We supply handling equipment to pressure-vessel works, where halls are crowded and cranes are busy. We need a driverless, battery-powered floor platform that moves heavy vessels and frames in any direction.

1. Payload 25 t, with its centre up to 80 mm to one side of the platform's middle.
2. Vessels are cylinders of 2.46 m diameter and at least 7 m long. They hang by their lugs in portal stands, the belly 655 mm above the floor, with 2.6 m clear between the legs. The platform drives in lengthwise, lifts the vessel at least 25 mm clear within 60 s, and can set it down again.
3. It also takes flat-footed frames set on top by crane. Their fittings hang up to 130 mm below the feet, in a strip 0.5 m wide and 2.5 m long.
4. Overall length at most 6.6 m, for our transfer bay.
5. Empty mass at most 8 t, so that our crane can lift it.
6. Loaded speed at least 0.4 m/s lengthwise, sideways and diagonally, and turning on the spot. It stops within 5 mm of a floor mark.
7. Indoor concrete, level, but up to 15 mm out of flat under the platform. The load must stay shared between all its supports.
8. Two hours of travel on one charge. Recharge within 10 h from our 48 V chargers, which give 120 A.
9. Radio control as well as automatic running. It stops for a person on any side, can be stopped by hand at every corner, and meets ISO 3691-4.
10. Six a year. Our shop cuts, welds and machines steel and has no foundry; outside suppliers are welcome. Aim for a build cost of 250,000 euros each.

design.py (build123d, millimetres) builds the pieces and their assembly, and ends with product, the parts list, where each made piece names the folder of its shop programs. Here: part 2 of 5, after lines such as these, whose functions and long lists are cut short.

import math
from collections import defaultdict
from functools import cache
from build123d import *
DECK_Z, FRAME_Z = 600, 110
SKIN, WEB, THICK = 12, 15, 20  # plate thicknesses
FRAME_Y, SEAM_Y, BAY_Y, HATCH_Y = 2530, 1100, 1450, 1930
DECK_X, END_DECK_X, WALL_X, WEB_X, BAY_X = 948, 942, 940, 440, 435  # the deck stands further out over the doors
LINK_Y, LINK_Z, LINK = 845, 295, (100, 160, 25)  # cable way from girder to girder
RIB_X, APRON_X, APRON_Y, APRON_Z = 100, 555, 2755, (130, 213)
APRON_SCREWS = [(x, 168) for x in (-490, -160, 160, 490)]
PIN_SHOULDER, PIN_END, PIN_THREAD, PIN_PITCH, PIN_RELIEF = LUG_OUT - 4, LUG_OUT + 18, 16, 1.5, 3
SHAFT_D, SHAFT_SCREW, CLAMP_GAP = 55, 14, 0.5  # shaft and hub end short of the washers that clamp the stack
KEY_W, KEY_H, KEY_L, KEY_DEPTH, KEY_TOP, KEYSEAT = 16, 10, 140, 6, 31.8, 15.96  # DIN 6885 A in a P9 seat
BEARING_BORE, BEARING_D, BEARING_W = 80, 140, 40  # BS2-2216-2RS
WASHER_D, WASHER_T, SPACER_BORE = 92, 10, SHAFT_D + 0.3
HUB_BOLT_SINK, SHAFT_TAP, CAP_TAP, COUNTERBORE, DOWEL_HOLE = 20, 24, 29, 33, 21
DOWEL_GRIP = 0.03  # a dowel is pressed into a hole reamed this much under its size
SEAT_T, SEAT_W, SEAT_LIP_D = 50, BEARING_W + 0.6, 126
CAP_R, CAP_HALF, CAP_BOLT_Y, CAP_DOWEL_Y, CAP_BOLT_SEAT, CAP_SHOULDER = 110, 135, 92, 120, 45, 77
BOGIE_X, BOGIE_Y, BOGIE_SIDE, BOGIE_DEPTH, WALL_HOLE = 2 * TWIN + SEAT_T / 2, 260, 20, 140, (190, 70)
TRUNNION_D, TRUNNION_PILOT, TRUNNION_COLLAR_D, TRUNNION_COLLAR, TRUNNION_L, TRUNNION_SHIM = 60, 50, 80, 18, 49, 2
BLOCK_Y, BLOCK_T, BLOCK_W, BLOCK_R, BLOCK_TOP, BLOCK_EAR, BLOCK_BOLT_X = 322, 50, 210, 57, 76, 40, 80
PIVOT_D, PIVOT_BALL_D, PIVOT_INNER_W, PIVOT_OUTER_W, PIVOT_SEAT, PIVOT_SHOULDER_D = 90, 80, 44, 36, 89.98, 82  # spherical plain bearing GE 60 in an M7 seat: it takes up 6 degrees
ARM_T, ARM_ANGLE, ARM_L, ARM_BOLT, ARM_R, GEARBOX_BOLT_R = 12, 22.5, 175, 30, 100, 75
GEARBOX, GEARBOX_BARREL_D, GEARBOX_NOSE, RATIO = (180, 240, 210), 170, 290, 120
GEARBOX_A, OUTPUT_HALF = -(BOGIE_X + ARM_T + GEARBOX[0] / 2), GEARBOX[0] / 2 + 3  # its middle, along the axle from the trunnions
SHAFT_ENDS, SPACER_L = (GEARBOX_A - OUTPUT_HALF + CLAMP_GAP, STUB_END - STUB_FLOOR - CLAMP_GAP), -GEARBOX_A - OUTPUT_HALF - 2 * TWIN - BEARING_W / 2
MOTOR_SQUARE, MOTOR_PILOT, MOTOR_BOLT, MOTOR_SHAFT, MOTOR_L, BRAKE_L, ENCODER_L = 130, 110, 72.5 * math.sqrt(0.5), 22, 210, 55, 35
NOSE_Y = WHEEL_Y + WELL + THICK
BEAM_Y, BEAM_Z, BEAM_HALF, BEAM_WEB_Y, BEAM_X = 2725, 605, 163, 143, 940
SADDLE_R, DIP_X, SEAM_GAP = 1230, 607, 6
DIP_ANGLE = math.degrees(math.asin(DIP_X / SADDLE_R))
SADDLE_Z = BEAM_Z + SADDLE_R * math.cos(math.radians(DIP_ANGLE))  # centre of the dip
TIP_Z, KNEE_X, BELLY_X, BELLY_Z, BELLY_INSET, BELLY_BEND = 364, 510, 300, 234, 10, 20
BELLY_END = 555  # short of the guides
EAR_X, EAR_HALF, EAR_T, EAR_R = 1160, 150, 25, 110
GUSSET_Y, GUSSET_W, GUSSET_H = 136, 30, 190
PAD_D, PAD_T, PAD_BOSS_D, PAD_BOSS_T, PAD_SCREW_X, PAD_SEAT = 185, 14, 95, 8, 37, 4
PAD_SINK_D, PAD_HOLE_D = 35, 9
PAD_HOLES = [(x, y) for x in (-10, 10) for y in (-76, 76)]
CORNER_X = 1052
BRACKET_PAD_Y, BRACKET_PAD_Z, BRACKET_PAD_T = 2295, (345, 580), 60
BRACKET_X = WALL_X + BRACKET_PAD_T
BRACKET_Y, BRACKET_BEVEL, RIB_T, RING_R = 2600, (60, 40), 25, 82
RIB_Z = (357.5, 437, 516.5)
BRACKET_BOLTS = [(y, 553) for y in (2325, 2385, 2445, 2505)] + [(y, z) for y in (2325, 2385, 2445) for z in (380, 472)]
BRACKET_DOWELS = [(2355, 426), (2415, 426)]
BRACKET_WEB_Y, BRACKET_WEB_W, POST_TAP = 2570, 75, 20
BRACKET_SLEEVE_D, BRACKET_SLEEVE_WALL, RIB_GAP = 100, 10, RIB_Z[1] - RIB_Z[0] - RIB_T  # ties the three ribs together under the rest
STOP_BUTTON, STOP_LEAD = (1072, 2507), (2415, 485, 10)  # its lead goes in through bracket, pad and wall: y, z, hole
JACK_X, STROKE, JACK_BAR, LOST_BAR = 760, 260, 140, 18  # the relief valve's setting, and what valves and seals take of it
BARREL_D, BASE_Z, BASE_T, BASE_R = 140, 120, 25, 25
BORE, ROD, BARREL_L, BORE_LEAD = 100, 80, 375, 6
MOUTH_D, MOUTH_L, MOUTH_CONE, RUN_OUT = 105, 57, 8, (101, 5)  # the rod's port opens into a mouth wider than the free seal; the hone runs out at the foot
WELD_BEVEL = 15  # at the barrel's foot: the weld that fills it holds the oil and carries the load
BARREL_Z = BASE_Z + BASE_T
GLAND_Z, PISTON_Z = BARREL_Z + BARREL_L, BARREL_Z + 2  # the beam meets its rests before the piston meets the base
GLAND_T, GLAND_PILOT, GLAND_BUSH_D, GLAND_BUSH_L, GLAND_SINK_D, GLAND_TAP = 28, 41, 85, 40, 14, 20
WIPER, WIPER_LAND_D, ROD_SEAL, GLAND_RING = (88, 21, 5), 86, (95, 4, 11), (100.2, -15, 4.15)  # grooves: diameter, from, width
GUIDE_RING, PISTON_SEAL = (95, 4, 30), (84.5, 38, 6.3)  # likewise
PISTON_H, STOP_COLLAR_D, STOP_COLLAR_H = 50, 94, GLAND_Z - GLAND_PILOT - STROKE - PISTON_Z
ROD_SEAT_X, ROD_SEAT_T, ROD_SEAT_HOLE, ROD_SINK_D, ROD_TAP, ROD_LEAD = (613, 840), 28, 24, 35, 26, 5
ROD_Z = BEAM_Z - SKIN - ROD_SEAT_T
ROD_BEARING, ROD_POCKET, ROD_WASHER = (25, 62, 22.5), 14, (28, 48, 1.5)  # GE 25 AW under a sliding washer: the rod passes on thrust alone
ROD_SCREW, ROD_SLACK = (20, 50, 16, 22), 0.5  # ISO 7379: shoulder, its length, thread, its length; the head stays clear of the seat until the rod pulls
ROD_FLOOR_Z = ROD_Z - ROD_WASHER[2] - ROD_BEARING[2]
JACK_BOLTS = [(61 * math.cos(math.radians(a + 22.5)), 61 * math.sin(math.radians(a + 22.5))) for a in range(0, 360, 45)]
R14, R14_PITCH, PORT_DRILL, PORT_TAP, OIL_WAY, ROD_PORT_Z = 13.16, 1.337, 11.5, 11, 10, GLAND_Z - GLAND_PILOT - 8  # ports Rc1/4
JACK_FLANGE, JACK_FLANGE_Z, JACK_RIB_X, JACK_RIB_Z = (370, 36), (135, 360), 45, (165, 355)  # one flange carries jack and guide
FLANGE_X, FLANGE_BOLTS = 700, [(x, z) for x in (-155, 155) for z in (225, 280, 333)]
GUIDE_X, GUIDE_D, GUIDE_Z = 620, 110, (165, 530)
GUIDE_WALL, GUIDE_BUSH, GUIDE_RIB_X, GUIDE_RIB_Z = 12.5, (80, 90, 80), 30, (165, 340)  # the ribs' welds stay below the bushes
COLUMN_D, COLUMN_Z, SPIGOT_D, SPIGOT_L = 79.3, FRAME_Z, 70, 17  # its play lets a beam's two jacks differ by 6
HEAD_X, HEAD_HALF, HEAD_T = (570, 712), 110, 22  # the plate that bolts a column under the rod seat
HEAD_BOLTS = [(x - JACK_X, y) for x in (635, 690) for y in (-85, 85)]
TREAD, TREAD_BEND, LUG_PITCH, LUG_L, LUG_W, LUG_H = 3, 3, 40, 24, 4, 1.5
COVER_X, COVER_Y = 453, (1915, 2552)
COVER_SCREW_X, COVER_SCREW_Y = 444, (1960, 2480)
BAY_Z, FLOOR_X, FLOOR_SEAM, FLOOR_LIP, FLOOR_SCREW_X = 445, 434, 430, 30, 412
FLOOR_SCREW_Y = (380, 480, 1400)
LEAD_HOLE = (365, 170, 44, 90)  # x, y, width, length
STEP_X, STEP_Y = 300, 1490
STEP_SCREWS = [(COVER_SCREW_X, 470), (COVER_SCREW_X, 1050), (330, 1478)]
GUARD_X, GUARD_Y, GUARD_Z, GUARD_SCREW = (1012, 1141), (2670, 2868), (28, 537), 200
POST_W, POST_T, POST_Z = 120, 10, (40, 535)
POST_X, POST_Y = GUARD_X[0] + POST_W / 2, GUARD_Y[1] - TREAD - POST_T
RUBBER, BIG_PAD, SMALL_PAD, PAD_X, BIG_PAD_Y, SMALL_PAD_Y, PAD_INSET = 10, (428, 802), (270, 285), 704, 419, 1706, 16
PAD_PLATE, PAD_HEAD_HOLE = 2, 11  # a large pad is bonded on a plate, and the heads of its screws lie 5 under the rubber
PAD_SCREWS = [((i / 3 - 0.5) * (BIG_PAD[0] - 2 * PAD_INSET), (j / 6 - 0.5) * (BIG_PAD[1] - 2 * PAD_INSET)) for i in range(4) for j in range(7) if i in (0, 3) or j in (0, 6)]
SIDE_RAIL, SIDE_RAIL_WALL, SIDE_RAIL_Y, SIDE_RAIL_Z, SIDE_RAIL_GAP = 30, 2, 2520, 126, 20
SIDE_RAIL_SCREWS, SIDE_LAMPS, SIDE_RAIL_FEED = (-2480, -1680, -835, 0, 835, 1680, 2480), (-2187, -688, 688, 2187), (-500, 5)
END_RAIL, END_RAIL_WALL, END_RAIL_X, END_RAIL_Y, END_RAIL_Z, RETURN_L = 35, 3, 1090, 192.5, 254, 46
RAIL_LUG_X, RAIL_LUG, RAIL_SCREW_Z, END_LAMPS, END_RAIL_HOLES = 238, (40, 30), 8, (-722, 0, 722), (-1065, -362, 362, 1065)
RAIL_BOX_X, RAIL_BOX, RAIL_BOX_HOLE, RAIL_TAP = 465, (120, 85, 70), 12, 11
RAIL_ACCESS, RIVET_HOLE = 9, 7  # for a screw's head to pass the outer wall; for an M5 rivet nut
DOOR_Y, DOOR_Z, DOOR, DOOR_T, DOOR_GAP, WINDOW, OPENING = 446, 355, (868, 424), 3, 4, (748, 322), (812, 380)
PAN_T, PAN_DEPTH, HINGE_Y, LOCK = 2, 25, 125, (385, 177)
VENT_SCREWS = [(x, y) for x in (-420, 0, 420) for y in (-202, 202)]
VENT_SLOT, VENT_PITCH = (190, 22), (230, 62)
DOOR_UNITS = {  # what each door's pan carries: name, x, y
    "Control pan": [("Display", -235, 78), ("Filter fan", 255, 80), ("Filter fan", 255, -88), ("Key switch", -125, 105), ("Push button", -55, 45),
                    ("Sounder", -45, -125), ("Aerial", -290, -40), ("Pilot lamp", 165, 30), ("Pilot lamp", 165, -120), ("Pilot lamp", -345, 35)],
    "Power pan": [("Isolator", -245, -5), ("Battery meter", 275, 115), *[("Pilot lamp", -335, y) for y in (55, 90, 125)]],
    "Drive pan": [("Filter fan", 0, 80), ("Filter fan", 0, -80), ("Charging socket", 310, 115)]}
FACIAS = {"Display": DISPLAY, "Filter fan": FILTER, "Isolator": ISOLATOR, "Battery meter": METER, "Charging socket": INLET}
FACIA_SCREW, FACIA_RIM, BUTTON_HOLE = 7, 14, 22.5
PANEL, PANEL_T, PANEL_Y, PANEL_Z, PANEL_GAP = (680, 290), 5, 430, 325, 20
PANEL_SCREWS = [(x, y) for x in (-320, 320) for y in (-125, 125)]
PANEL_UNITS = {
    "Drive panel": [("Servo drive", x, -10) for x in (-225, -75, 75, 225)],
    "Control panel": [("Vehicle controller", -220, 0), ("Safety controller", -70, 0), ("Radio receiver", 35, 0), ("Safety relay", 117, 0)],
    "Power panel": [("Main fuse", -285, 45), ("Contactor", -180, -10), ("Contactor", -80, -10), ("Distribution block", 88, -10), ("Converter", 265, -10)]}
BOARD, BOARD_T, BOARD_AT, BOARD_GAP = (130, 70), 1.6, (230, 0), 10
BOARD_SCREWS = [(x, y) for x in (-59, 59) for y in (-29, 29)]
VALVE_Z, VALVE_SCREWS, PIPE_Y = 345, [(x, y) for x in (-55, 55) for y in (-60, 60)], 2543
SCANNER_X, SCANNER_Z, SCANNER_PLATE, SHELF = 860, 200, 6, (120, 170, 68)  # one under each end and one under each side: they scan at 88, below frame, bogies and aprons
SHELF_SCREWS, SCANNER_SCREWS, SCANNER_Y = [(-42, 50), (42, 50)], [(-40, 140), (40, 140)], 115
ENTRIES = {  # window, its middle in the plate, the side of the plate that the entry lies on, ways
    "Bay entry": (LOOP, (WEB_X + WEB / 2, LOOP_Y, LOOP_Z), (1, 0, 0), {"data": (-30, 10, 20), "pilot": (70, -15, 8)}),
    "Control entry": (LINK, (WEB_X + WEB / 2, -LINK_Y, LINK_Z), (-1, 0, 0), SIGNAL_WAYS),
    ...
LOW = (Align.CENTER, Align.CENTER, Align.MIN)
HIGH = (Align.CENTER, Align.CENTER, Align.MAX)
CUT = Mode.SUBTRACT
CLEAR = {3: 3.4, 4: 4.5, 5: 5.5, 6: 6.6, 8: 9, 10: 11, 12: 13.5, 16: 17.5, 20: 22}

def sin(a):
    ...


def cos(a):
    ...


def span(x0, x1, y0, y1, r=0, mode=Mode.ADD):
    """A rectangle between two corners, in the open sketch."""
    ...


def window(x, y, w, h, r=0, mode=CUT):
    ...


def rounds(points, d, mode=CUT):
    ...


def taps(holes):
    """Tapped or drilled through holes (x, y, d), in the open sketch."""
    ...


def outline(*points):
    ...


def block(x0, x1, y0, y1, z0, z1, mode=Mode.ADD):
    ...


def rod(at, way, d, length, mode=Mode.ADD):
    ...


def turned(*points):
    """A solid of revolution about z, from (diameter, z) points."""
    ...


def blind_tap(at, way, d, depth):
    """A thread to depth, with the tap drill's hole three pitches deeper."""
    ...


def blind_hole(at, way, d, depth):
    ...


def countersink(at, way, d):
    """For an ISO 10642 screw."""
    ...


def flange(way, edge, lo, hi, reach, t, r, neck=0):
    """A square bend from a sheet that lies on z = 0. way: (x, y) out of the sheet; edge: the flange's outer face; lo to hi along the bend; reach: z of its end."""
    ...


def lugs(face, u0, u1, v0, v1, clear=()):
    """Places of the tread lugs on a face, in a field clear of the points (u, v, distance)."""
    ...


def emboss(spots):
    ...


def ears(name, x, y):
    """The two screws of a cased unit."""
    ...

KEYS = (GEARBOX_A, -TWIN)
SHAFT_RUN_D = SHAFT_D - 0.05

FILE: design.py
@cache
def make_drive_shaft():
    with BuildPart() as p:
        lo, hi = SHAFT_ENDS
        turned((0, lo), (SHAFT_RUN_D - 0.8, lo), (SHAFT_RUN_D, lo + 0.4), (SHAFT_RUN_D, hi - 0.4), (SHAFT_RUN_D - 0.8, hi), (0, hi))
        with BuildSketch(Plane((SHAFT_D / 2 - KEY_DEPTH, 0, 0), x_dir=(0, 0, 1), z_dir=(1, 0, 0))):
            with Locations(*[(z, 0) for z in KEYS]):
                SlotOverall(KEY_L, KEYSEAT)
        extrude(amount=KEY_H, mode=CUT)
        for y in (-SHAFT_SCREW, SHAFT_SCREW):
            blind_tap((0, y, lo), (0, 0, 1), 10, SHAFT_TAP)
            blind_tap((0, y, hi), (0, 0, -1), 10, SHAFT_TAP)
    return p.part


@cache
def make_shaft_washer():
    with BuildPart() as p:
        turned((0, 0), (WASHER_D, 0), (WASHER_D, WASHER_T - 1), (WASHER_D - 2, WASHER_T), (0, WASHER_T))
        for y in (-SHAFT_SCREW, SHAFT_SCREW):
            rod((0, y, 0), (0, 0, 1), CLEAR[10], WASHER_T, CUT)
            countersink((0, y, WASHER_T), (0, 0, -1), 10)
    return p.part


@cache
def make_shaft_spacer():
    with BuildPart() as p:
        turned((SPACER_BORE, 0), (WASHER_D, 0), (WASHER_D, SPACER_L), (SPACER_BORE, SPACER_L))
    return p.part


# ---------------------------------------------------------------- bogie
ARM_BOLTS = [(-(ARM_L * cos(ARM_ANGLE) + v * sin(ARM_ANGLE)), v * cos(ARM_ANGLE) - ARM_L * sin(ARM_ANGLE)) for v in (-ARM_BOLT, ARM_BOLT)]
DRIVE_WALL_TAPS = [(s * y, z, 16) for s in (-1, 1) for y, z in ARM_BOLTS]


WALL_HOLES = [(s * WALL_HOLE[0], -BOGIE_DEPTH / 2) for s in (-1, 1)]


def bearing_seat():
    """The bore of a split seat, between two lips. The three are cut in line on the welded bogie, with their caps dowelled and screwed on."""
    Cylinder(SEAT_LIP_D / 2, SEAT_T, mode=CUT)
    Cylinder(BEARING_D / 2, SEAT_W, mode=CUT)


def bogie_wall(holes):
    with BuildPart() as p:
        with BuildSketch():
            span(-BOGIE_Y, BOGIE_Y, -BOGIE_DEPTH, 0)
            taps(holes)
        extrude(amount=SEAT_T / 2, both=True)
        bearing_seat()
        for s in (-1, 1):
            blind_tap((s * CAP_BOLT_Y, 0, 0), (0, -1, 0), 16, CAP_TAP)
            blind_hole((s * CAP_DOWEL_Y, 0, 0), (0, -1, 0), 12 - DOWEL_GRIP, DOWEL_HOLE)
    return p.part


@cache
def make_bogie_wall():
    return bogie_wall([(*at, WALL_HOLE[1]) for at in WALL_HOLES])


@cache
def make_drive_wall():
    return bogie_wall(DRIVE_WALL_TAPS)


def cap_outline(stock=0):
    Circle(CAP_R)
    span(-CAP_HALF, CAP_HALF, -CAP_R, CAP_BOLT_SEAT + stock)
    span(-CAP_HALF, CAP_HALF, -CAP_R, -stock, mode=CUT)
    for s in (-1, 1):
        span(*sorted((s * (CAP_SHOULDER + stock), s * CAP_R)), CAP_BOLT_SEAT + stock, CAP_R, mode=CUT)


@cache
def make_bearing_cap():
    with BuildPart() as p:
        with BuildSketch():
            cap_outline()
        extrude(amount=SEAT_T / 2, both=True)
        bearing_seat()
        for s in (-1, 1):
            rod((s * CAP_BOLT_Y, 0, 0), (0, 1, 0), CLEAR[16], CAP_R, CUT)
            rod((s * CAP_DOWEL_Y, 0, 0), (0, 1, 0), 12, CAP_R, CUT)
    return p.part


@cache
def make_bogie_side():
    with BuildPart() as p:
        with BuildSketch():
            Rectangle(2 * BOGIE_X, BOGIE_DEPTH)
            Circle(TRUNNION_PILOT / 2, mode=CUT)
        extrude(amount=BOGIE_SIDE / 2, both=True)
    return p.part


TRUNNION_END, JOURNAL_D = TRUNNION_COLLAR + TRUNNION_L, TRUNNION_D - 0.04  # f7
TRUNNION_SIDE = [(TRUNNION_COLLAR_D, TRUNNION_COLLAR), (JOURNAL_D, TRUNNION_COLLAR), (JOURNAL_D, TRUNNION_END - 1), (JOURNAL_D - 2, TRUNNION_END)]
TRUNNION_ROOT = [(TRUNNION_PILOT - 2.1, 1 - BOGIE_SIDE), (TRUNNION_PILOT - 0.1, 2 - BOGIE_SIDE), (TRUNNION_PILOT - 0.1, 0), (TRUNNION_COLLAR_D, 0)]


@cache
def make_trunnion():
    with BuildPart() as p:
        turned((0, 1 - BOGIE_SIDE), *TRUNNION_ROOT, *TRUNNION_SIDE, (0, TRUNNION_END))
    return p.part


def block_outline(stock=0):
    Circle(BLOCK_R)
    span(-BLOCK_R, BLOCK_R, 0, BLOCK_TOP)
    span(-BLOCK_W / 2, BLOCK_W / 2, BLOCK_TOP - BLOCK_EAR, BLOCK_TOP + stock)
    Circle(PIVOT_SHOULDER_D / 2 - stock, mode=CUT)


@cache
def make_trunnion_block():
    with BuildPart() as p:
        with BuildSketch():
            block_outline()
        extrude(amount=BLOCK_T / 2, both=True)
        for s in (-1, 1):
            rod((s * BLOCK_BOLT_X, BLOCK_TOP, 0), (0, -1, 0), CLEAR[20], BLOCK_EAR, CUT)
        blind_hole((0, BLOCK_TOP, 0), (0, -1, 0), 12 - DOWEL_GRIP, DOWEL_HOLE)
        rod((0, 0, PIVOT_OUTER_W / 2), (0, 0, -1), PIVOT_SEAT, BLOCK_T, CUT)
    return p.part


ARM_SCREWS = [(GEARBOX_BOLT_R * cos(a), GEARBOX_BOLT_R * sin(a)) for a in range(0, 360, 45)]


@cache
def make_torque_arm():
    with BuildPart() as p:
        with BuildSketch():
            Circle(ARM_R)
            span(0, ARM_L + 28, -ARM_BOLT - 28, ARM_BOLT + 28, 20)
            Circle(WASHER_D / 2 + 4, mode=CUT)
            rounds([(ARM_L, -ARM_BOLT), (ARM_L, ARM_BOLT)], CLEAR[16])
            rounds(ARM_SCREWS, CLEAR[12])
        extrude(amount=ARM_T)
        for x, y in ARM_SCREWS:
            countersink((x, y, ARM_T), (0, 0, -1), 12)
    return p.part


# ---------------------------------------------------------------- end beam
@cache
def make_beam_web():
    with BuildPart() as p:
        with BuildSketch():
            half = [(BELLY_X, BELLY_Z), (KNEE_X, TIP_Z), (BEAM_X, TIP_Z), (BEAM_X, BEAM_Z - SKIN)]
            outline(*half, *[(-x, z) for x, z in half[::-1]])
            rounds([(0, SADDLE_Z)], 2 * (SADDLE_R + SKIN))
        extrude(amount=WEB / 2, both=True)
    return p.part


@cache
def make_beam_saddle():
    with BuildPart() as p:
        with BuildSketch(Plane.XZ):
            with BuildLine():
                outer = CenterArc((0, SADDLE_R), SADDLE_R + SKIN, -90 - DIP_ANGLE, 2 * DIP_ANGLE)
                inner = CenterArc((0, SADDLE_R), SADDLE_R, -90 - DIP_ANGLE, 2 * DIP_ANGLE)
                Line(outer @ 0, inner @ 0)
                Line(outer @ 1, inner @ 1)
            make_face()
        extrude(amount=BEAM_HALF, both=True)
    return p.part


@cache
def make_beam_top():
    with BuildPart() as p:
        with BuildSketch():
            span(DIP_X + SEAM_GAP, BEAM_X, -BEAM_HALF, BEAM_HALF)
            rounds([(JACK_X, 0)], ROD_SINK_D)  # for the head of the rod's screw
        extrude(amount=SKIN / 2, both=True)
    return p.part


BELLY_HALF = BEAM_WEB_Y - WEB
BELLY_RISE = TIP_Z - BELLY_Z


@cache
def make_beam_belly():  # the bottom flange between the webs, drawn from its middle plane
    half = [(BELLY_X - BELLY_INSET, 0), (KNEE_X - BELLY_INSET, BELLY_RISE), (BELLY_END, BELLY_RISE)]
    with BuildPart() as p:
        with BuildSketch(Plane.XZ):
            with BuildLine():
                FilletPolyline(*[(-x, z) for x, z in half[::-1]], *half, radius=BELLY_BEND + SKIN / 2)
            trace(line_width=SKIN)
        extrude(amount=BELLY_HALF, both=True)
    return p.part


ROD_SINK_Z = ROD_FLOOR_Z + ROD_SCREW[1] - ROD_SLACK - ROD_Z


@cache
def make_rod_seat():  # a beam's two are faced in one plane after welding; the rod may slide 2 each way under it
    with BuildPart() as p:
        with BuildSketch():
            span(*[x - JACK_X for x in ROD_SEAT_X], -BELLY_HALF, BELLY_HALF)
            Circle(ROD_SEAT_HOLE / 2, mode=CUT)
            rounds(HEAD_BOLTS, 16)
        extrude(amount=ROD_SEAT_T)
        rod((0, 0, ROD_SINK_Z), (0, 0, 1), ROD_SINK_D, ROD_SEAT_T, CUT)
    return p.part


def head_outline():
    span(*[x - JACK_X for x in HEAD_X], -HEAD_HALF, HEAD_HALF)
    Circle(BARREL_D / 2 + 5, mode=CUT)  # clears the gland
    rounds([(GUIDE_X - JACK_X, 0)], SPIGOT_D)


@cache
def make_column_head():  # faced square to its column after welding
    with BuildPart() as p:
        with BuildSketch():
            head_outline()
            rounds(HEAD_BOLTS, CLEAR[16])
        extrude(amount=-HEAD_T)
    return p.part


COLUMN_L = ROD_Z - HEAD_T - COLUMN_Z
SPIGOT = [(COLUMN_D, COLUMN_L), (SPIGOT_D - 0.3, COLUMN_L), (SPIGOT_D - 0.3, COLUMN_L + SPIGOT_L - 2), (SPIGOT_D - 4.3, COLUMN_L + SPIGOT_L)]


@cache
def make_guide_column():  # at full stroke it still fills both bushes
    with BuildPart() as p:
        turned((0, 0), (COLUMN_D - 6, 0), (COLUMN_D, 3), *SPIGOT, (0, COLUMN_L + SPIGOT_L))
    return p.part


@cache
def make_beam_end():
    with BuildPart() as p:
        with BuildSketch():
            span(-BEAM_HALF, BEAM_HALF, TIP_Z, BEAM_Z)
        extrude(amount=THICK / 2, both=True)
    return p.part


EAR_TAPS = [(CORNER_X, 0, 16)] + [(CORNER_X + s * PAD_SCREW_X, 0, 6) for s in (-1, 1)]


@cache
def make_beam_ear():
    with BuildPart() as p:
        with BuildSketch():
            span(BEAM_X - EAR_R, EAR_X, -EAR_HALF, EAR_HALF, EAR_R)
            span(0, BEAM_X + THICK, -2 * EAR_HALF, 2 * EAR_HALF, mode=CUT)
            taps(EAR_TAPS)
        extrude(amount=EAR_T / 2, both=True)
    return p.part


@cache
def make_ear_gusset():
    with BuildPart() as p:
        with BuildSketch():
            outline((0, 0), (GUSSET_W, 0), (GUSSET_W, -40), (14, -GUSSET_H), (0, -GUSSET_H))
        extrude(amount=SKIN / 2, both=True)
    return p.part


RAIL_LUG_L = END_RAIL_Y - END_RAIL / 2 - BEAM_WEB_Y


@cache
def make_rail_lug():
    with BuildPart() as p:
        Box(*RAIL_LUG, RAIL_LUG_L, align=LOW)
        for s in (-1, 1):
            blind_tap((0, s * RAIL_SCREW_Z, RAIL_LUG_L), (0, 0, -1), 5, RAIL_TAP)
    return p.part


PAD_TOP = PAD_T + PAD_BOSS_T
CORNER_DISC_TOP = [(PAD_D, PAD_T - 3), (PAD_D - 6, PAD_T), (PAD_BOSS_D, PAD_T), (PAD_BOSS_D, PAD_TOP - 2), (PAD_BOSS_D - 4, PAD_TOP)]


@cache
def make_corner_disc():
    with BuildPart() as p:
        turned((CLEAR[16], 0), (PAD_D, 0), *CORNER_DISC_TOP, (PAD_SINK_D, PAD_TOP), (PAD_SINK_D, PAD_SEAT), (CLEAR[16], PAD_SEAT))
        for s in (-1, 1):
            rod((s * PAD_SCREW_X, 0, 0), (0, 0, 1), CLEAR[6], PAD_TOP, CUT)
            countersink((s * PAD_SCREW_X, 0, PAD_TOP), (0, 0, -1), 6)
        for x, y in PAD_HOLES:
            rod((x, y, 0), (0, 0, 1), PAD_HOLE_D, PAD_T, CUT)
    return p.part


# ---------------------------------------------------------------- jack
BASE_PORT, ROD_PORT = (0, -BARREL_D / 2, BASE_T / 2), (0, -BARREL_D / 2, ROD_PORT_Z - BARREL_Z)


@cache
def make_jack_base():
    with BuildPart() as p:
        with BuildSketch():
            RectangleRounded(BARREL_D, BARREL_D, BASE_R)
        extrude(amount=BASE_T)
        rod(BASE_PORT, (0, 1, 0), R14, PORT_TAP, CUT)  # oil way to the piston's underside
        blind_hole(BASE_PORT, (0, 1, 0), PORT_DRILL, BARREL_D / 2 - BORE / 4)
        blind_hole((0, -BORE / 3, BASE_T), (0, 0, -1), OIL_WAY, BASE_T / 2 - 3)
    return p.part


MOUTH = [(MOUTH_D + 4, BARREL_L), (MOUTH_D, BARREL_L - BORE_LEAD), (MOUTH_D, BARREL_L - MOUTH_L), (BORE, BARREL_L - MOUTH_L - MOUTH_CONE)]
FOOT = [(RUN_OUT[0], 0), (RUN_OUT[0], RUN_OUT[1] - 1), (BORE, RUN_OUT[1])]
FOOT_BEVEL = [(BARREL_D - 2 * WELD_BEVEL, 0), (BARREL_D, WELD_BEVEL)]


@cache
def make_jack_barrel():  # honed after welding; the piston's seal passes the port untouched, and the cone closes it
    with BuildPart() as p:
        turned(*FOOT_BEVEL, (BARREL_D, BARREL_L), *MOUTH, *FOOT[::-1])
        rod(ROD_PORT, (0, 1, 0), R14, BARREL_D / 2, CUT)
        for x, y in JACK_BOLTS:
            blind_tap((x, y, BARREL_L), (0, 0, -1), 8, GLAND_TAP)
    return p.part


JACK_RIB_Y = (FRAME_Y + JACK_FLANGE[1], BEAM_Y - math.sqrt((BARREL_D / 2) ** 2 - (JACK_RIB_X - THICK / 2) ** 2))


@cache
def make_jack_rib():
    with BuildPart() as p:
        with BuildSketch():
            span(*JACK_RIB_Y, *JACK_RIB_Z)
        extrude(amount=THICK / 2, both=True)
    return p.part


GUIDE_L, GUIDE_SEAT_L = GUIDE_Z[1] - GUIDE_Z[0], 2 * GUIDE_BUSH[2]
GUIDE_SEAT = [(GUIDE_BUSH[1] + 2, GUIDE_L), (GUIDE_BUSH[1], GUIDE_L - 1), (GUIDE_BUSH[1], GUIDE_L - GUIDE_SEAT_L), (GUIDE_D - 2 * GUIDE_WALL, GUIDE_L - GUIDE_SEAT_L)]


@cache
def make_guide_tube():
    with BuildPart() as p:
        turned((GUIDE_D - 2 * GUIDE_WALL, 0), (GUIDE_D, 0), (GUIDE_D, GUIDE_L), *GUIDE_SEAT)
    return p.part


@cache
def make_guide_rib():
    with BuildPart() as p:
        with BuildSketch():
            span(JACK_RIB_Y[0], BEAM_Y - math.sqrt((GUIDE_D / 2) ** 2 - (GUIDE_RIB_X - THICK / 2) ** 2), *GUIDE_RIB_Z)
        extrude(amount=THICK / 2, both=True)
    return p.part


@cache
def make_jack_flange():  # faced after welding; the guide is set to its column in the play of these holes, and with shims behind them
    with BuildPart() as p:
        with BuildSketch():
            span(-JACK_FLANGE[0] / 2, JACK_FLANGE[0] / 2, *JACK_FLANGE_Z)
            rounds(FLANGE_BOLTS, CLEAR[20])
        extrude(amount=JACK_FLANGE[1])
    return p.part


ROD_FLOOR = ROD_FLOOR_Z - PISTON_Z
ROD_TOP = ROD_FLOOR + ROD_POCKET
PISTON_D, ROD_D = BORE - 0.6, ROD - 0.06
ROD_SIDE = [(PISTON_D, PISTON_H), (STOP_COLLAR_D, PISTON_H), (STOP_COLLAR_D, STOP_COLLAR_H), (ROD_D, STOP_COLLAR_H), (ROD_D, ROD_TOP - ROD_LEAD), (ROD_D - 4, ROD_TOP)]
ROD_CUP = [(ROD_BEARING[1] + 1, ROD_TOP), (ROD_BEARING[1] + 0.04, ROD_TOP - 0.5), (ROD_BEARING[1] + 0.04, ROD_FLOOR)]


def groove(face, root, at, width):
    """The four corners of a groove in the diameter face, going up."""
    return [(face, at), (root, at), (root, at + width), (face, at + width)]


@cache
def make_jack_piston():  # its stop collar keeps the guide ring away from the gland's bush
    with BuildPart() as p:
        turned((0, 0), (PISTON_D - 2, 0), (PISTON_D, 1), *groove(PISTON_D, *GUIDE_RING), *groove(PISTON_D, *PISTON_SEAL), *ROD_SIDE, *ROD_CUP, (0, ROD_FLOOR))
        blind_tap((0, 0, ROD_FLOOR), (0, 0, -1), ROD_SCREW[2], ROD_TAP)
    return p.part


GLAND_BORE, GLAND_PILOT_D, BUSH_TOP = ROD + 0.5, MOUTH_D - 0.06, GLAND_BUSH_L - GLAND_PILOT
GLAND_BOLT_SEAT, WIPER_TOP = GLAND_T - 9, sum(WIPER[1:])


@cache
def make_jack_gland():  # the bush runs in oil under the rod's seal; the land above the wiper is opened for its lip
    with BuildPart() as p:
        inside = [(GLAND_BUSH_D + 1, -GLAND_PILOT), (GLAND_BUSH_D, 0.5 - GLAND_PILOT), (GLAND_BUSH_D, BUSH_TOP), (GLAND_BORE, BUSH_TOP), *groove(GLAND_BORE, *ROD_SEAL), *groove(GLAND_BORE, *WIPER)[:3],
                  (WIPER_LAND_D, WIPER_TOP), (WIPER_LAND_D, GLAND_T)]
        turned((GLAND_PILOT_D - 2, -GLAND_PILOT), (GLAND_PILOT_D, 1 - GLAND_PILOT), *groove(GLAND_PILOT_D, *GLAND_RING), (GLAND_PILOT_D, 0), (BARREL_D, 0), (BARREL_D, GLAND_T - 1), (BARREL_D - 2, GLAND_T), *inside[::-1])
        for x, y in JACK_BOLTS:
            rod((x, y, 0), (0, 0, 1), CLEAR[8], GLAND_T, CUT)
            rod((x, y, GLAND_BOLT_SEAT), (0, 0, 1), GLAND_SINK_D, GLAND_T, CUT)
    return p.part


# ---------------------------------------------------------------- corner bracket
RIB_ROOT, RIB_EDGE = BRACKET_X + THICK, CORNER_X + RING_R
SLEEVE_LEVELS = [z + RIB_T / 2 for z in RIB_Z[:2]]
FINGER_Y = BEAM_Y - math.sqrt((BRACKET_SLEEVE_D / 2) ** 2 - (CORNER_X - RIB_ROOT) ** 2)

@cache
def make_bracket_plate():
    low, high = BRACKET_PAD_Z
    with BuildPart() as p:
        with BuildSketch():
            outline((BRACKET_PAD_Y, low), (BRACKET_Y, low), (BRACKET_Y, high - BRACKET_BEVEL[1]), (BRACKET_Y - BRACKET_BEVEL[0], high), (BRACKET_PAD_Y, high))
            for z in SLEEVE_LEVELS:  # fingers between the ribs, out to the sleeves
                span(BRACKET_Y, FINGER_Y, z + 0.5, z + RIB_GAP - 0.5)
            rounds(BRACKET_BOLTS, CLEAR[20])
            rounds([STOP_LEAD[:2]], STOP_LEAD[2])
            rounds(BRACKET_DOWELS, 16 - DOWEL_GRIP)
        extrude(amount=THICK / 2, both=True)
    return p.part


RIB_BACK = [(BRACKET_X + 2, BEAM_Y), (BRACKET_X + 2, BRACKET_Y), (RIB_ROOT, BRACKET_Y)]
STOP_BUTTON_EAR = 36
TOP_RIB_TAPS = [(CORNER_X, BEAM_Y, 20)] + [(STOP_BUTTON[0], STOP_BUTTON[1] + s * STOP_BUTTON_EAR, 4) for s in (-1, 1)]


@cache
def make_top_rib():  # tapped through, to serve either way up
    with BuildPart() as p:
        with BuildSketch():
            outline((RIB_ROOT, BRACKET_PAD_Y), (RIB_ROOT + 20, BRACKET_PAD_Y), (1105, 2480), (RIB_EDGE, 2680), (RIB_EDGE, BEAM_Y), *RIB_BACK)
            rounds([(CORNER_X, BEAM_Y)], 2 * RING_R, Mode.ADD)
            taps(TOP_RIB_TAPS)
        extrude(amount=RIB_T / 2, both=True)
    return p.part


@cache
def make_lower_rib():
    with BuildPart() as p:
        with BuildSketch():
            outline((RIB_ROOT, 2480), (1075, 2480), (1105, 2525), (RIB_EDGE, 2680), (RIB_EDGE, BEAM_Y), (POST_X + 28, POST_Y), (POST_X - 28, POST_Y), *RIB_BACK)
            rounds([(CORNER_X, BEAM_Y)], 2 * RING_R, Mode.ADD)
            rounds([(CORNER_X, BEAM_Y)], 50)  # drain
        extrude(amount=RIB_T / 2, both=True)
        blind_tap((POST_X, POST_Y, 0), (0, -1, 0), 10, POST_TAP)
    return p.part


@cache
def make_bracket_web():
    with BuildPart() as p:
        with BuildSketch():
            Rectangle(BRACKET_WEB_W, RIB_GAP)
        extrude(amount=SKIN / 2, both=True)
    return p.part


@cache
def make_bracket_sleeve():
    with BuildPart() as p:
        Cylinder(BRACKET_SLEEVE_D / 2, RIB_GAP, align=LOW)
        Cylinder(BRACKET_SLEEVE_D / 2 - BRACKET_SLEEVE_WALL, RIB_GAP, align=LOW, mode=CUT)
    return p.part


GUARD_MID = sum(GUARD_Z) / 2
POST_TAPS = [(0, GUARD_MID + k * GUARD_SCREW, 5) for k in (-1, 0, 1)]


@cache
def make_guard_post():
    with BuildPart() as p:
        with BuildSketch():
            span(-POST_W / 2, POST_W / 2, *POST_Z)
            taps(POST_TAPS)
            rounds([(0, z) for z in RIB_Z[:2]], CLEAR[10])
        extrude(amount=POST_T)
        for z in RIB_Z[:2]:
            countersink((0, z, POST_T), (0, 0, -1), 10)
    return p.part


SHELF_BEND = 10


@cache
def make_scanner_shelf():
    w, length, height = SHELF
    with BuildPart() as p:
        with BuildSketch():
            span(-w / 2, w / 2, SHELF_BEND + SCANNER_PLATE, length)
            rounds(SCANNER_SCREWS, CLEAR[6])
        extrude(amount=SCANNER_PLATE)
        flange((0, -1), 0, -w / 2, w / 2, height, SCANNER_PLATE, SHELF_BEND)
        for x, z in SHELF_SCREWS:
            rod((x, 0, z), (0, 1, 0), CLEAR[8], SCANNER_PLATE, CUT)
    return p.part


# ---------------------------------------------------------------- tread plate, pads
TOP = Plane.XY.offset(TREAD)
TURN = TREAD + TREAD_BEND  # from a flange's outer face to the flat
NECK = 3
COVER_HOLES = [(s * COVER_SCREW_X, y) for s in (-1, 1) for y in COVER_SCREW_Y]


def end_cover_lugs():
    return lugs(TOP, -COVER_X + 25, COVER_X - 25, COVER_Y[0] + 18, COVER_Y[1] - 18, [(x, y, 24) for x, y in COVER_HOLES])


@cache
def make_end_cover():
    with BuildPart() as p:
        with BuildSketch():
            span(-COVER_X, COVER_X, *COVER_Y)
            rounds(COVER_HOLES, CLEAR[6])
        extrude(amount=TREAD)
        emboss(end_cover_lugs())
    return p.part


MIDDLE_FLOOR_Y = FLOOR_SEAM - 1
MIDDLE_FLOOR_HOLES = [(s * FLOOR_SCREW_X, t * FLOOR_SCREW_Y[0]) for s in (-1, 1) for t in (-1, 1)]


def middle_floor_lugs():
    x, y, w, h = LEAD_HOLE
    return lugs(TOP, -FLOOR_X + 50, FLOOR_X - 50, -MIDDLE_FLOOR_Y + 20, MIDDLE_FLOOR_Y - 20, [(x, y + k * h / 3, 55) for k in (-1, 0, 1)])


@cache
def make_middle_floor():
    with BuildPart() as p:
        with BuildSketch():
            span(-FLOOR_X + TURN, FLOOR_X - TURN, -MIDDLE_FLOOR_Y, MIDDLE_FLOOR_Y)
            window(*LEAD_HOLE)
            rounds(MIDDLE_FLOOR_HOLES, CLEAR[6])
        extrude(amount=TREAD)
        for s in (-1, 1):
            flange((s, 0), FLOOR_X, -MIDDLE_FLOOR_Y, MIDDLE_FLOOR_Y, FLOOR_LIP, TREAD, TREAD_BEND)
        emboss(middle_floor_lugs())
    return p.part


END_FLOOR_HOLES = [(s * FLOOR_SCREW_X, y) for s in (-1, 1) for y in FLOOR_SCREW_Y[1:]]
END_FLOOR_Y, RISER_X, RISER_H = BAY_Y - 1, STEP_X - 3, DECK_Z - BAY_Z - 1


def end_floor_lugs():
    riser = Plane((0, END_FLOOR_Y - TREAD, 0), x_dir=(1, 0, 0), z_dir=(0, -1, 0))
    return lugs(TOP, -RISER_X + 16, RISER_X - 16, FLOOR_SEAM + 18, END_FLOOR_Y - 32) + lugs(riser, -RISER_X + 20, RISER_X - 20, 40, RISER_H - 18)


@cache
def make_end_floor():
    with BuildPart() as p:
        with BuildSketch():
            span(-FLOOR_X, FLOOR_X, FLOOR_SEAM, END_FLOOR_Y - TURN - NECK)
            rounds(END_FLOOR_HOLES, CLEAR[6])
        extrude(amount=TREAD)
        flange((0, 1), END_FLOOR_Y, -RISER_X, RISER_X, RISER_H, TREAD, TREAD_BEND, NECK)
        emboss(end_floor_lugs())
    return p.part


STEP_DROP = BAY_Z + TREAD + 1 - DECK_Z
STEP_SIDE = (FLOOR_SEAM + TURN + NECK, BAY_Y - 1)
STEP_END = (STEP_X + TURN + NECK, BAY_X - 1)


def step_cover_lugs(hand):
    """hand 1: the cover at +x, +y; -1: its mirror image at -x."""
    side = Plane((hand * STEP_X, 0, 0), x_dir=(0, -hand, 0), z_dir=(-hand, 0, 0))
    end = Plane((0, FLOOR_SEAM, 0), x_dir=(1, 0, 0), z_dir=(0, -1, 0))
    rows = (STEP_DROP + 20, -35)
    return (lugs(TOP, *sorted((hand * (STEP_X + 36), hand * (COVER_X - 30))), FLOOR_SEAM + 36, STEP_Y - 20, [(hand * x, y, 24) for x, y in STEP_SCREWS])
            + lugs(side, *sorted((-hand * (STEP_SIDE[0] + 20), -hand * (STEP_SIDE[1] - 20))), *rows) + lugs(end, *sorted((hand * (STEP_END[0] + 18), hand * (STEP_END[1] - 18))), *rows))


def step_cover(hand):
    with BuildPart() as p:
        with BuildSketch():
            span(*sorted((hand * STEP_END[0], hand * COVER_X)), STEP_SIDE[0], STEP_Y)
            rounds([(hand * x, y) for x, y in STEP_SCREWS], CLEAR[6])
        extrude(amount=TREAD)
        flange((-hand, 0), -STEP_X, *STEP_SIDE, STEP_DROP, TREAD, TREAD_BEND, NECK)
        flange((0, -1), -FLOOR_SEAM, *sorted((hand * STEP_END[0], hand * STEP_END[1])), STEP_DROP, TREAD, TREAD_BEND, NECK)
        emboss(step_cover_lugs(hand))
    return p.part


@cache
def make_right_step_cover():
    return step_cover(1)


@cache
def make_left_step_cover():
    return step_cover(-1)


GUARD_HALF, GUARD_END, GUARD_SIDE = (GUARD_Z[1] - GUARD_Z[0]) / 2, GUARD_X[1] - GUARD_X[0], GUARD_Y[1] - GUARD_Y[0]
GUARD_HOLES = [(POST_W / 2, k * GUARD_SCREW) for k in (-1, 0, 1)]


def corner_guard_lugs():
    side = Plane((GUARD_END, 0, 0), x_dir=(0, 0, -1), z_dir=(1, 0, 0))
    rows = (-GUARD_HALF + 20, GUARD_HALF - 20)
    return lugs(TOP, 17, GUARD_END - 29, *rows, [(x, y, 19) for x, y in GUARD_HOLES]) + lugs(side, 30, GUARD_SIDE - TREAD - 18, *rows)


@cache
def make_corner_guard():
    with BuildPart() as p:
        with BuildSketch():
            span(0, GUARD_END - TURN, -GUARD_HALF, GUARD_HALF)
            rounds(GUARD_HOLES, CLEAR[5])
        extrude(amount=TREAD)
        flange((1, 0), GUARD_END, -GUARD_HALF, GUARD_HALF, TREAD - GUARD_SIDE, TREAD, TREAD_BEND)
        emboss(corner_guard_lugs())
    return p.part


APRON_LIP, APRON_TOP = -25, APRON_Z[1] + TREAD


def apron_lugs():
    return lugs(TOP, -APRON_X + 20, APRON_X - 20, APRON_Z[0] + 18, APRON_TOP - 28, [(x, z, 26) for x, z in APRON_SCREWS])


@cache
def make_apron():
    with BuildPart() as p:
        with BuildSketch():
            span(-APRON_X, APRON_X, APRON_Z[0], APRON_TOP - TURN)
            rounds(APRON_SCREWS, CLEAR[6])
        extrude(amount=TREAD)
        flange((0, 1), APRON_TOP, -APRON_X, APRON_X, APRON_LIP, TREAD, TREAD_BEND)
        emboss(apron_lugs())
    return p.part


@cache
def make_pad_plate():
    with BuildPart() as p:
        with BuildSketch():
            RectangleRounded(*BIG_PAD, 15)
            rounds(PAD_SCREWS, CLEAR[5])
        extrude(amount=PAD_PLATE)
    return p.part


@cache
def make_large_pad():
    with BuildPart() as p:
        with BuildSketch():
            RectangleRounded(*BIG_PAD, 15)
            rounds(PAD_SCREWS, PAD_HEAD_HOLE)
        extrude(amount=RUBBER - PAD_PLATE)
    return p.part


@cache
def make_small_pad():
    with BuildPart() as p:
        with BuildSketch():
            RectangleRounded(*SMALL_PAD, 2)
        extrude(amount=RUBBER)
    return p.part


# ---------------------------------------------------------------- rails: along x, the outer face at +y
LAMP_HOLE, RAIL_HOLE = 8, 16
BOX_EAR = RAIL_BOX[0] / 2 + 10


def square_tube(size, wall, half):
    with BuildSketch(Plane.YZ) as section:
        RectangleRounded(size, size, wall)
        Rectangle(size - 2 * wall, size - 2 * wall, mode=CUT)
    extrude(section.sketch, amount=half, both=True)


def mitre(x, angle, way):
    """Cuts a tube off beyond x, at an angle that leaves its +y side longer."""
    with Locations(Plane((x, 0, 0), z_dir=(way * cos(angle), -sin(angle), 0))):
        Box(200, 200, 100, align=LOW, mode=CUT)


@cache
def make_side_rail():
    with BuildPart() as p:
        square_tube(SIDE_RAIL, SIDE_RAIL_WALL, SIDE_RAIL_Y)
        for x in SIDE_RAIL_SCREWS:
            rod((x, 0, 0), (0, 1, 0), RAIL_HOLE, SIDE_RAIL, CUT)
            rod((x, 0, 0), (0, -1, 0), CLEAR[8], SIDE_RAIL, CUT)
        for x in SIDE_LAMPS:
            rod((x, 0, 0), (0, 1, 0), LAMP_HOLE, SIDE_RAIL, CUT)
        rod((-SIDE_RAIL_FEED[0], 0, SIDE_RAIL_FEED[1]), (0, -1, 0), CLEAR[8], SIDE_RAIL, CUT)
    return p.part


MITRE = 22.5


@cache
def make_end_rail():
    with BuildPart() as p:
        square_tube(END_RAIL, END_RAIL_WALL, END_RAIL_X + END_RAIL)
        for s in (-1, 1):
            mitre(s * END_RAIL_X, MITRE, s)
            for z in (-RAIL_SCREW_Z, RAIL_SCREW_Z):
                rod((s * RAIL_LUG_X, 0, z), (0, 1, 0), RAIL_ACCESS, END_RAIL, CUT)
                rod((s * RAIL_LUG_X, 0, z), (0, -1, 0), CLEAR[5], END_RAIL, CUT)
            rod((s * RAIL_BOX_X, 0, 0), (0, 0, -1), RAIL_BOX_HOLE, END_RAIL, CUT)  # for the box, on either hand
            for k in (-1, 1):
                rod((s * RAIL_BOX_X + k * BOX_EAR, 0, 0), (0, 0, -1), RIVET_HOLE, END_RAIL, CUT)
        for x in END_RAIL_HOLES:
            rod((x, 0, 0), (0, 1, 0), RAIL_HOLE, END_RAIL, CUT)
        for x in END_LAMPS:
            rod((x, 0, 0), (0, 1, 0), LAMP_HOLE, END_RAIL, CUT)
    return p.part


RETURN_HOLE_X = 18


@cache
def make_rail_return():
    with BuildPart() as p:
        square_tube(END_RAIL, END_RAIL_WALL, RETURN_L)
        mitre(0, MITRE, -1)
        rod((RETURN_HOLE_X, 0, 0), (0, 1, 0), RAIL_HOLE, END_RAIL, CUT)
    return p.part


# ---------------------------------------------------------------- doors and panels
@cache
def make_door_frame():
    with BuildPart() as p:
        with BuildSketch():
            RectangleRounded(*DOOR, 6)
            RectangleRounded(*WINDOW, 2, mode=CUT)
        extrude(amount=-DOOR_T)
        with BuildSketch():  # cam lock: 19 with two flats
            with Locations(LOCK):
                Circle(9.6)
                Rectangle(16.2, 20, mode=Mode.INTERSECT)
        extrude(amount=-DOOR_T, mode=CUT)
    return p.part


def facia_screws(name, x, y):
    w, h = FACIAS[name]
    return [(x + s * (w / 2 - FACIA_SCREW), y + s * (h / 2 - FACIA_SCREW)) for s in (-1, 1)]


PAN_REACH = PAN_DEPTH + PAN_T - DOOR_T
PAN_EDGES = (WINDOW[0] / 2 + PAN_T, WINDOW[1] / 2 + PAN_T)


def pan_floor(name):
    """The flat of a door's recessed panel, with its cut-outs, in the open sketch."""
    Rectangle(*[2 * (edge - 2 * PAN_T) for edge in PAN_EDGES])
    for unit, x, y in DOOR_UNITS[name]:
        if unit in FACIAS:
            window(x, y, *[size - 2 * FACIA_RIM + 1 for size in FACIAS[unit]], 1)
            rounds(facia_screws(unit, x, y), CLEAR[4])
        else:
            rounds([(x, y)], BUTTON_HOLE)


def door_pan(name):
    w, h = [edge - 2 * PAN_T for edge in PAN_EDGES]
    with BuildPart() as p:
        with BuildSketch():
            pan_floor(name)
        extrude(amount=PAN_T)
        for s in (-1, 1):
            flange((s, 0), PAN_EDGES[0], -h, h, PAN_REACH, PAN_T, PAN_T)
            flange((0, s), PAN_EDGES[1], -w, w, PAN_REACH, PAN_T, PAN_T)
    return p.part


@cache
def make_control_pan():
    return door_pan("Control pan")


@cache
def make_power_pan():
    return door_pan("Power pan")


@cache
def make_drive_pan():
    return door_pan("Drive pan")


@cache
def make_vent_panel():
    with BuildPart() as p:
        with BuildSketch():
            RectangleRounded(*DOOR, 6)
            with GridLocations(*VENT_PITCH, 3, 5):
                SlotOverall(*VENT_SLOT, mode=CUT)
            rounds(VENT_SCREWS, CLEAR[6])
        extrude(amount=DOOR_T)
    return p.part


def panel_taps(name):
    holes = [(*at, 5) for unit, x, y in PANEL_UNITS[name] for at in ears(unit, x, y)]
    return holes + [(BOARD_AT[0] + x, BOARD_AT[1] + y, 3) for x, y in BOARD_SCREWS if name == "Control panel"]


def equipment_panel(name):
    with BuildPart() as p:
        with BuildSketch():
            RectangleRounded(*PANEL, 8)
            rounds(PANEL_SCREWS, CLEAR[8])
            taps(panel_taps(name))
        extrude(amount=PANEL_T)
    return p.part


@cache
def make_drive_panel():
    return equipment_panel("Drive panel")


@cache
def make_control_panel():
    return equipment_panel("Control panel")


@cache
def make_power_panel():
    return equipment_panel("Power panel")


@cache
def make_output_board():
    with BuildPart() as p:
        with BuildSketch():
            Rectangle(*BOARD)
            rounds(BOARD_SCREWS, 3.2)
        extrude(amount=BOARD_T)
    return p.part


# ---------------------------------------------------------------- bought parts
HEADS = {  # standard: {thread: (head across, head high, key)}
    "ISO4762": {3: (5.5, 3, 2.5), 4: (7, 4, 3), 5: (8.5, 5, 4), 6: (10, 6, 5), 8: (13, 8, 6), 10: (16, 10, 8), 16: (24, 16, 14), 20: (30, 20, 17)},
    "ISO7380": {5: (9.5, 2.75, 3), 6: (10.5, 3.3, 4)},
    "ISO10642": {6: (13.4, 3.7, 4), 10: (22.4, 6.2, 6), 12: (26.9, 7.4, 8)},
    "ISO4017": {12: (18, 7.5, 0), 16: (24, 10, 0), 20: (30, 12.5, 0)}}
SCREW_NAMES = {"ISO4762": "Cap screw", "ISO7380": "Button screw", "ISO10642": "Countersunk screw", "ISO4017": "Bolt"}


def hexagon(across, z, height, mode=Mode.ADD):
    with BuildSketch(Plane.XY.offset(z)) as section:
        RegularPolygon(across / 2, 6, major_radius=False, rotation=30)
    extrude(section.sketch, amount=height, mode=mode)


@cache
def make_screw(standard, d, length):
    across, high, key = HEADS[standard][d]
    with BuildPart() as p:
        Cylinder(d / 2, length, align=HIGH)
        if standard == "ISO4017":
            hexagon(across, 0, high)
        elif standard == "ISO10642":
            Cone(d / 2, across / 2, (across - d) / 2, align=HIGH)
            hexagon(key, 0, -0.6 * high, CUT)
        else:
            top = across if standard == "ISO4762" else 0.55 * across
            turned((0, 0), (across, 0), (across, 0.25 * high), (top, high), (0, high))
            hexagon(key, high, -0.55 * high, CUT)
    return p.part


@cache
def make_ring(bore, outside, length):
    """Washers, sleeves, bushes and seals."""
    with BuildPart() as p:
        Cylinder(outside / 2, length, align=LOW)
        Cylinder(bore / 2, length, align=LOW, mode=CUT)
    return p.part


@cache
def make_dowel(d, length):
    with BuildPart() as p:
        turned((0, 0), (0.8 * d, 0), (d, 0.1 * d), (d, length - 0.1 * d), (0.8 * d, length), (0, length))
    return p.part


@cache
def make_nut(d, across, high):
    with BuildPart() as p:
        hexagon(across, 0, high)
        Cylinder(d / 2, high, align=LOW, mode=CUT)
    return p.part


@cache
def make_rod_bearing():
    """Its cupped washer lies on z = 0, under the domed one."""
    bore, outside, high = ROD_BEARING
    with BuildPart() as p:
        turned((35, 0), (outside, 0), (outside, 16.5), (57, 16.5), (57, 19), (47, high), (bore, high), (bore, 7), (35, 8))
    return p.part


@cache
def make_rod_screw():
    """Its shoulder stands on z = 0."""
    shoulder, length, size, tip = ROD_SCREW
    with BuildPart() as p:
        turned((0, -tip), (size - 2.4, -tip), (size, 1.2 - tip), (size, -4.8), (13.2, -4.8), (13.2, 0), (shoulder, 0), (shoulder, length), (30, length), (30, length + 13), (28, length + 14), (0, length + 14))
        hexagon(10, length + 14, -9, CUT)
    return p.part


@cache
def make_roller_nut():
    with BuildPart() as p:
        turned((0, 0), (34.5, 0), (34.5, 2.4), (24, 4.7), (0, 4.7))
        hexagon(24, 0, 16)
        Cylinder(PIN_THREAD / 2, 16, align=LOW, mode=CUT)
    return p.part


RIVET_NUT_D = 5  # thread
RIVET_NUT_BODY = 6.9  # body diameter
RIVET_NUT_HEAD = 10  # head diameter
RIVET_NUT_HT = 1  # head thickness
RIVET_NUT_L = 13  # whole length before setting
RIVET_NUT_TL = 5.5  # threaded length, at the far end
RIVET_NUT_NECK = 5.6  # bore of the thin-walled neck


def make_rivet_nut_nut():
    with BuildPart() as nut:
        Cylinder(RIVET_NUT_HEAD / 2, RIVET_NUT_HT, align=(Align.CENTER, Align.CENTER, Align.MIN))
        Cylinder(RIVET_NUT_BODY / 2, RIVET_NUT_L - RIVET_NUT_HT, align=(Align.CENTER, Align.CENTER, Align.MAX))
        chamfer(nut.faces().sort_by(Axis.Z)[0].edges(), 0.4)
        with Locations((0, 0, (RIVET_NUT_HT - RIVET_NUT_L) / 2 - 0.3)):
            with PolarLocations(RIVET_NUT_BODY / 2, 24):  # straight knurl
                Box(0.3, 0.06 * RIVET_NUT_BODY, RIVET_NUT_L - RIVET_NUT_HT - 0.6, mode=Mode.SUBTRACT)
        Cylinder(RIVET_NUT_D / 2, 3 * RIVET_NUT_L, mode=Mode.SUBTRACT)
        with Locations((0, 0, RIVET_NUT_HT - RIVET_NUT_L + RIVET_NUT_TL)):  # the neck that folds
            Cylinder(RIVET_NUT_NECK / 2, RIVET_NUT_L, align=(Align.CENTER, Align.CENTER, Align.MIN), mode=Mode.SUBTRACT)
    return nut.part


@cache
def make_key():
    with BuildPart() as p:
        with BuildSketch():
            SlotOverall(KEY_L, KEY_W)
        extrude(amount=KEY_H)
    return p.part


@cache
def make_pivot_inner_ring():
    with BuildPart() as p:
        Sphere(PIVOT_BALL_D / 2 - 0.02)
        Cylinder(PIVOT_D / 2, PIVOT_INNER_W, mode=Mode.INTERSECT)
        Cylinder(TRUNNION_D / 2, PIVOT_INNER_W, mode=CUT)
    return p.part


@cache
def make_pivot_outer_ring():
    with BuildPart() as p:
        Cylinder(PIVOT_D / 2, PIVOT_OUTER_W)
        Sphere(PIVOT_BALL_D / 2, mode=CUT)
    return p.part


GEARBOX_BOLTS = [(GEARBOX_BOLT_R * cos(ARM_ANGLE + a), GEARBOX_BOLT_R * sin(ARM_ANGLE + a)) for a in range(0, 360, 45)]
MOTOR_BOLTS = [(s * MOTOR_BOLT, t * MOTOR_BOLT) for s in (-1, 1) for t in (-1, 1)]


@cache
def make_gearbox_case():
    """The output runs along x, the input along y."""
    with BuildPart() as p:
        Box(*GEARBOX)
        fillet(p.edges().filter_by(Axis.X), 35)
        rod((0, 0, 0), (0, 1, 0), GEARBOX_BARREL_D, GEARBOX_NOSE)
        rod((-OUTPUT_HALF, 0, 0), (1, 0, 0), 80.06, 2 * OUTPUT_HALF, CUT)
        rod((-55, 0, 0), (1, 0, 0), 164, 110, CUT)
        rod((0, 0, 0), (0, 1, 0), 50.06, GEARBOX_NOSE, CUT)
        rod((0, 130, 0), (0, 1, 0), 122, 90, CUT)
        rod((0, GEARBOX_NOSE, 0), (0, -1, 0), MOTOR_PILOT, 6, CUT)
        for s in (-1, 1):
            for y, z in GEARBOX_BOLTS:
                rod((s * GEARBOX[0] / 2, y, z), (-s, 0, 0), 12, 24, CUT)
        for x, z in MOTOR_BOLTS:
            rod((x, GEARBOX_NOSE, z), (0, -1, 0), 8, 20, CUT)
    return p.part


@cache
def make_gearbox_output():
    with BuildPart() as p:
        Cylinder(40, 2 * OUTPUT_HALF)
        Cylinder(80, 109.8)
        Cylinder(SHAFT_D / 2, 2 * OUTPUT_HALF, mode=CUT)
        block(0, KEY_TOP, -KEY_W / 2, KEY_W / 2, -OUTPUT_HALF, OUTPUT_HALF, CUT)
    return p.part


@cache
def make_gearbox_input():
    end = GEARBOX_NOSE - 8
    with BuildPart() as p:
        turned((0, 80.1), (50, 80.1), (50, 130.1), (118, 130.1), (118, 219.9), (50, 219.9), (50, end), (MOTOR_SHAFT, end), (MOTOR_SHAFT, end - 52), (0, end - 52))
        block(0, 13.8, -3, 3, end - 52, end, CUT)
    return p.part


MOTOR_PLUGS = ((140, 62, 60), (190, 26, 35))  # M58 for power (150 A), M23 for brake and encoder: place, diameter, height


@cache
def make_motor_stator():
    """The flange lies on z = 0, the plugs stand along x."""
    with BuildPart() as p:
        with BuildSketch():
            RectangleRounded(MOTOR_SQUARE, MOTOR_SQUARE, 10)
            rounds(MOTOR_BOLTS, CLEAR[8])
        extrude(amount=14)
        with BuildSketch(Plane.XY.offset(14)) as body:
            Rectangle(MOTOR_SQUARE, MOTOR_SQUARE)
            chamfer(body.vertices(), 42)
        extrude(amount=MOTOR_L - 14)
        Cylinder(MOTOR_PILOT / 2 - 0.02, 4, align=HIGH)
        for z, d, high in MOTOR_PLUGS:
            rod((0, 0, z), (1, 0, 0), d, MOTOR_SQUARE / 2 + high)
        rod((0, 0, -4), (0, 0, 1), 30.04, MOTOR_L + 4, CUT)
        rod((0, 0, 30), (0, 0, 1), 72, MOTOR_L - 60, CUT)
    return p.part


@cache
def make_motor_rotor():
    end = MOTOR_L + BRAKE_L + 15
    with BuildPart() as p:
        turned((0, -56), (MOTOR_SHAFT - 0.02, -56), (MOTOR_SHAFT - 0.02, -6), (30, -6), (30, 30.1), (70, 30.1), (70, MOTOR_L - 30.1), (30, MOTOR_L - 30.1), (30, MOTOR_L), (20, MOTOR_L), (20, end), (0, end))
        block(0, 13.5, -3, 3, -52, -12)  # key
    return p.part


@cache
def make_motor_brake():
    with BuildPart() as p:
        turned((31, 0), (120, 0), (120, BRAKE_L - 4), (112, BRAKE_L), (20.2, BRAKE_L), (20.2, 2), (31, 2))
    return p.part


@cache
def make_motor_encoder():
    with BuildPart() as p:
        turned((20.2, 0), (80, 0), (80, ENCODER_L - 5), (70, ENCODER_L), (0, ENCODER_L), (0, 18), (20.2, 18))
    return p.part


FITTING, FITTING_THREAD, OUTLET = 28, 10, (30, 25)  # body, thread length; x and z of the pipe's nut


@cache
def make_fitting(length):
    """A burst valve or a plain elbow: its R1/4 stud points to -z, and a 10 mm pipe leaves along x."""
    x, z = OUTLET
    with BuildPart() as p:
        Cylinder(R14 / 2, FITTING_THREAD, align=HIGH)
        with Locations((0, 0, 2)):
            Box(FITTING, FITTING, length, align=LOW)
        Cylinder(9, 2, align=LOW)
        rod((0, 0, z), (1, 0, 0), 19, x)
        rod((0, 0, -FITTING_THREAD), (0, 0, 1), 7, FITTING_THREAD + z, CUT)
        rod((-3.5, 0, z), (1, 0, 0), 7, x + 3.5, CUT)
    return p.part


VALVE_HALF, VALVE_DEEP, NUT_H = (70, 48), 192, 15
JACK_PORTS, PUMP_PORTS, VALVE_PLUG = (340, 310), (2445, 2472), 2518  # z of the rod and base ports; y of P and T, and of the plug


@cache
def make_valve_block():
    w, h = VALVE_HALF
    with BuildPart() as p:
        with BuildSketch():
            RectangleRounded(2 * w, 2 * w, 8)
            rounds(VALVE_SCREWS, CLEAR[8])
        extrude(amount=10)
        block(-w, w, -h, h, 10, VALVE_DEEP)
        for z in JACK_PORTS:
            rod((-w - NUT_H, z - VALVE_Z, PIPE_Y - NOSE_Y), (1, 0, 0), 19, 2 * (w + NUT_H))
        for y in (*PUMP_PORTS, VALVE_PLUG):
            rod((0, h, y - NOSE_Y), (0, 1, 0), 22, NUT_H)
        for s in (-1, 1):  # coils
            rod((s * 29, h, VALVE_PLUG - NOSE_Y), (0, 1, 0), 30, 35)
    return p.part


UNIT_PORTS = {"front": 70, "rear": 140}  # a P and a T for each end, so far from the back plate
UNIT_PORT_X, UNIT_PORT_Y = (-22, 22), 85


@cache
def make_power_unit():
    """Tank, pump, manifold and motor on a back plate."""
    with BuildPart() as p:
        with BuildSketch():
            RectangleRounded(*PANEL, 8)
            rounds(PANEL_SCREWS, CLEAR[8])
        extrude(amount=6)
        with Locations((170, -15, 6)):
            Box(250, 200, 210, align=LOW)
        fillet(p.edges().filter_by(Axis.X).group_by(Axis.Z)[-1], 25)
        block(-45, 45, -95, 65, 6, 190)
        rod((-45, -15, 110), (-1, 0, 0), 150, 235)
        rod((200, 85, 150), (0, 1, 0), 45, 30)  # filler
        for z in UNIT_PORTS.values():
            for x in UNIT_PORT_X:
                rod((x, UNIT_PORT_Y, z), (0, -1, 0), 22, 20)
        block(-200, -130, 50, 85, 80, 140)  # starter relay and control plug
        rod((0, -15, 190), (0, 0, 1), 36, 50)  # unloading valve's coil
    return p.part


SIGNALS = {"data": LEAD_HOLE[1] - 20, "pilot": LEAD_HOLE[1] + 20}  # y of the two plugs on its top
TERMINALS = {"plus": (170, 1, "Power entry"), "minus": (230, 1, "Power entry"), "charge": (-200, -1, "Drive entry")}  # on its ends, under the floor: x, which end, the entry that it is level with
TERMINAL_H = 15


def terminal_height(name):
    """Above the battery's underside."""
    return LINK_Z + ENTRIES[TERMINALS[name][2]][3][name][1] - FRAME_Z - SKIN
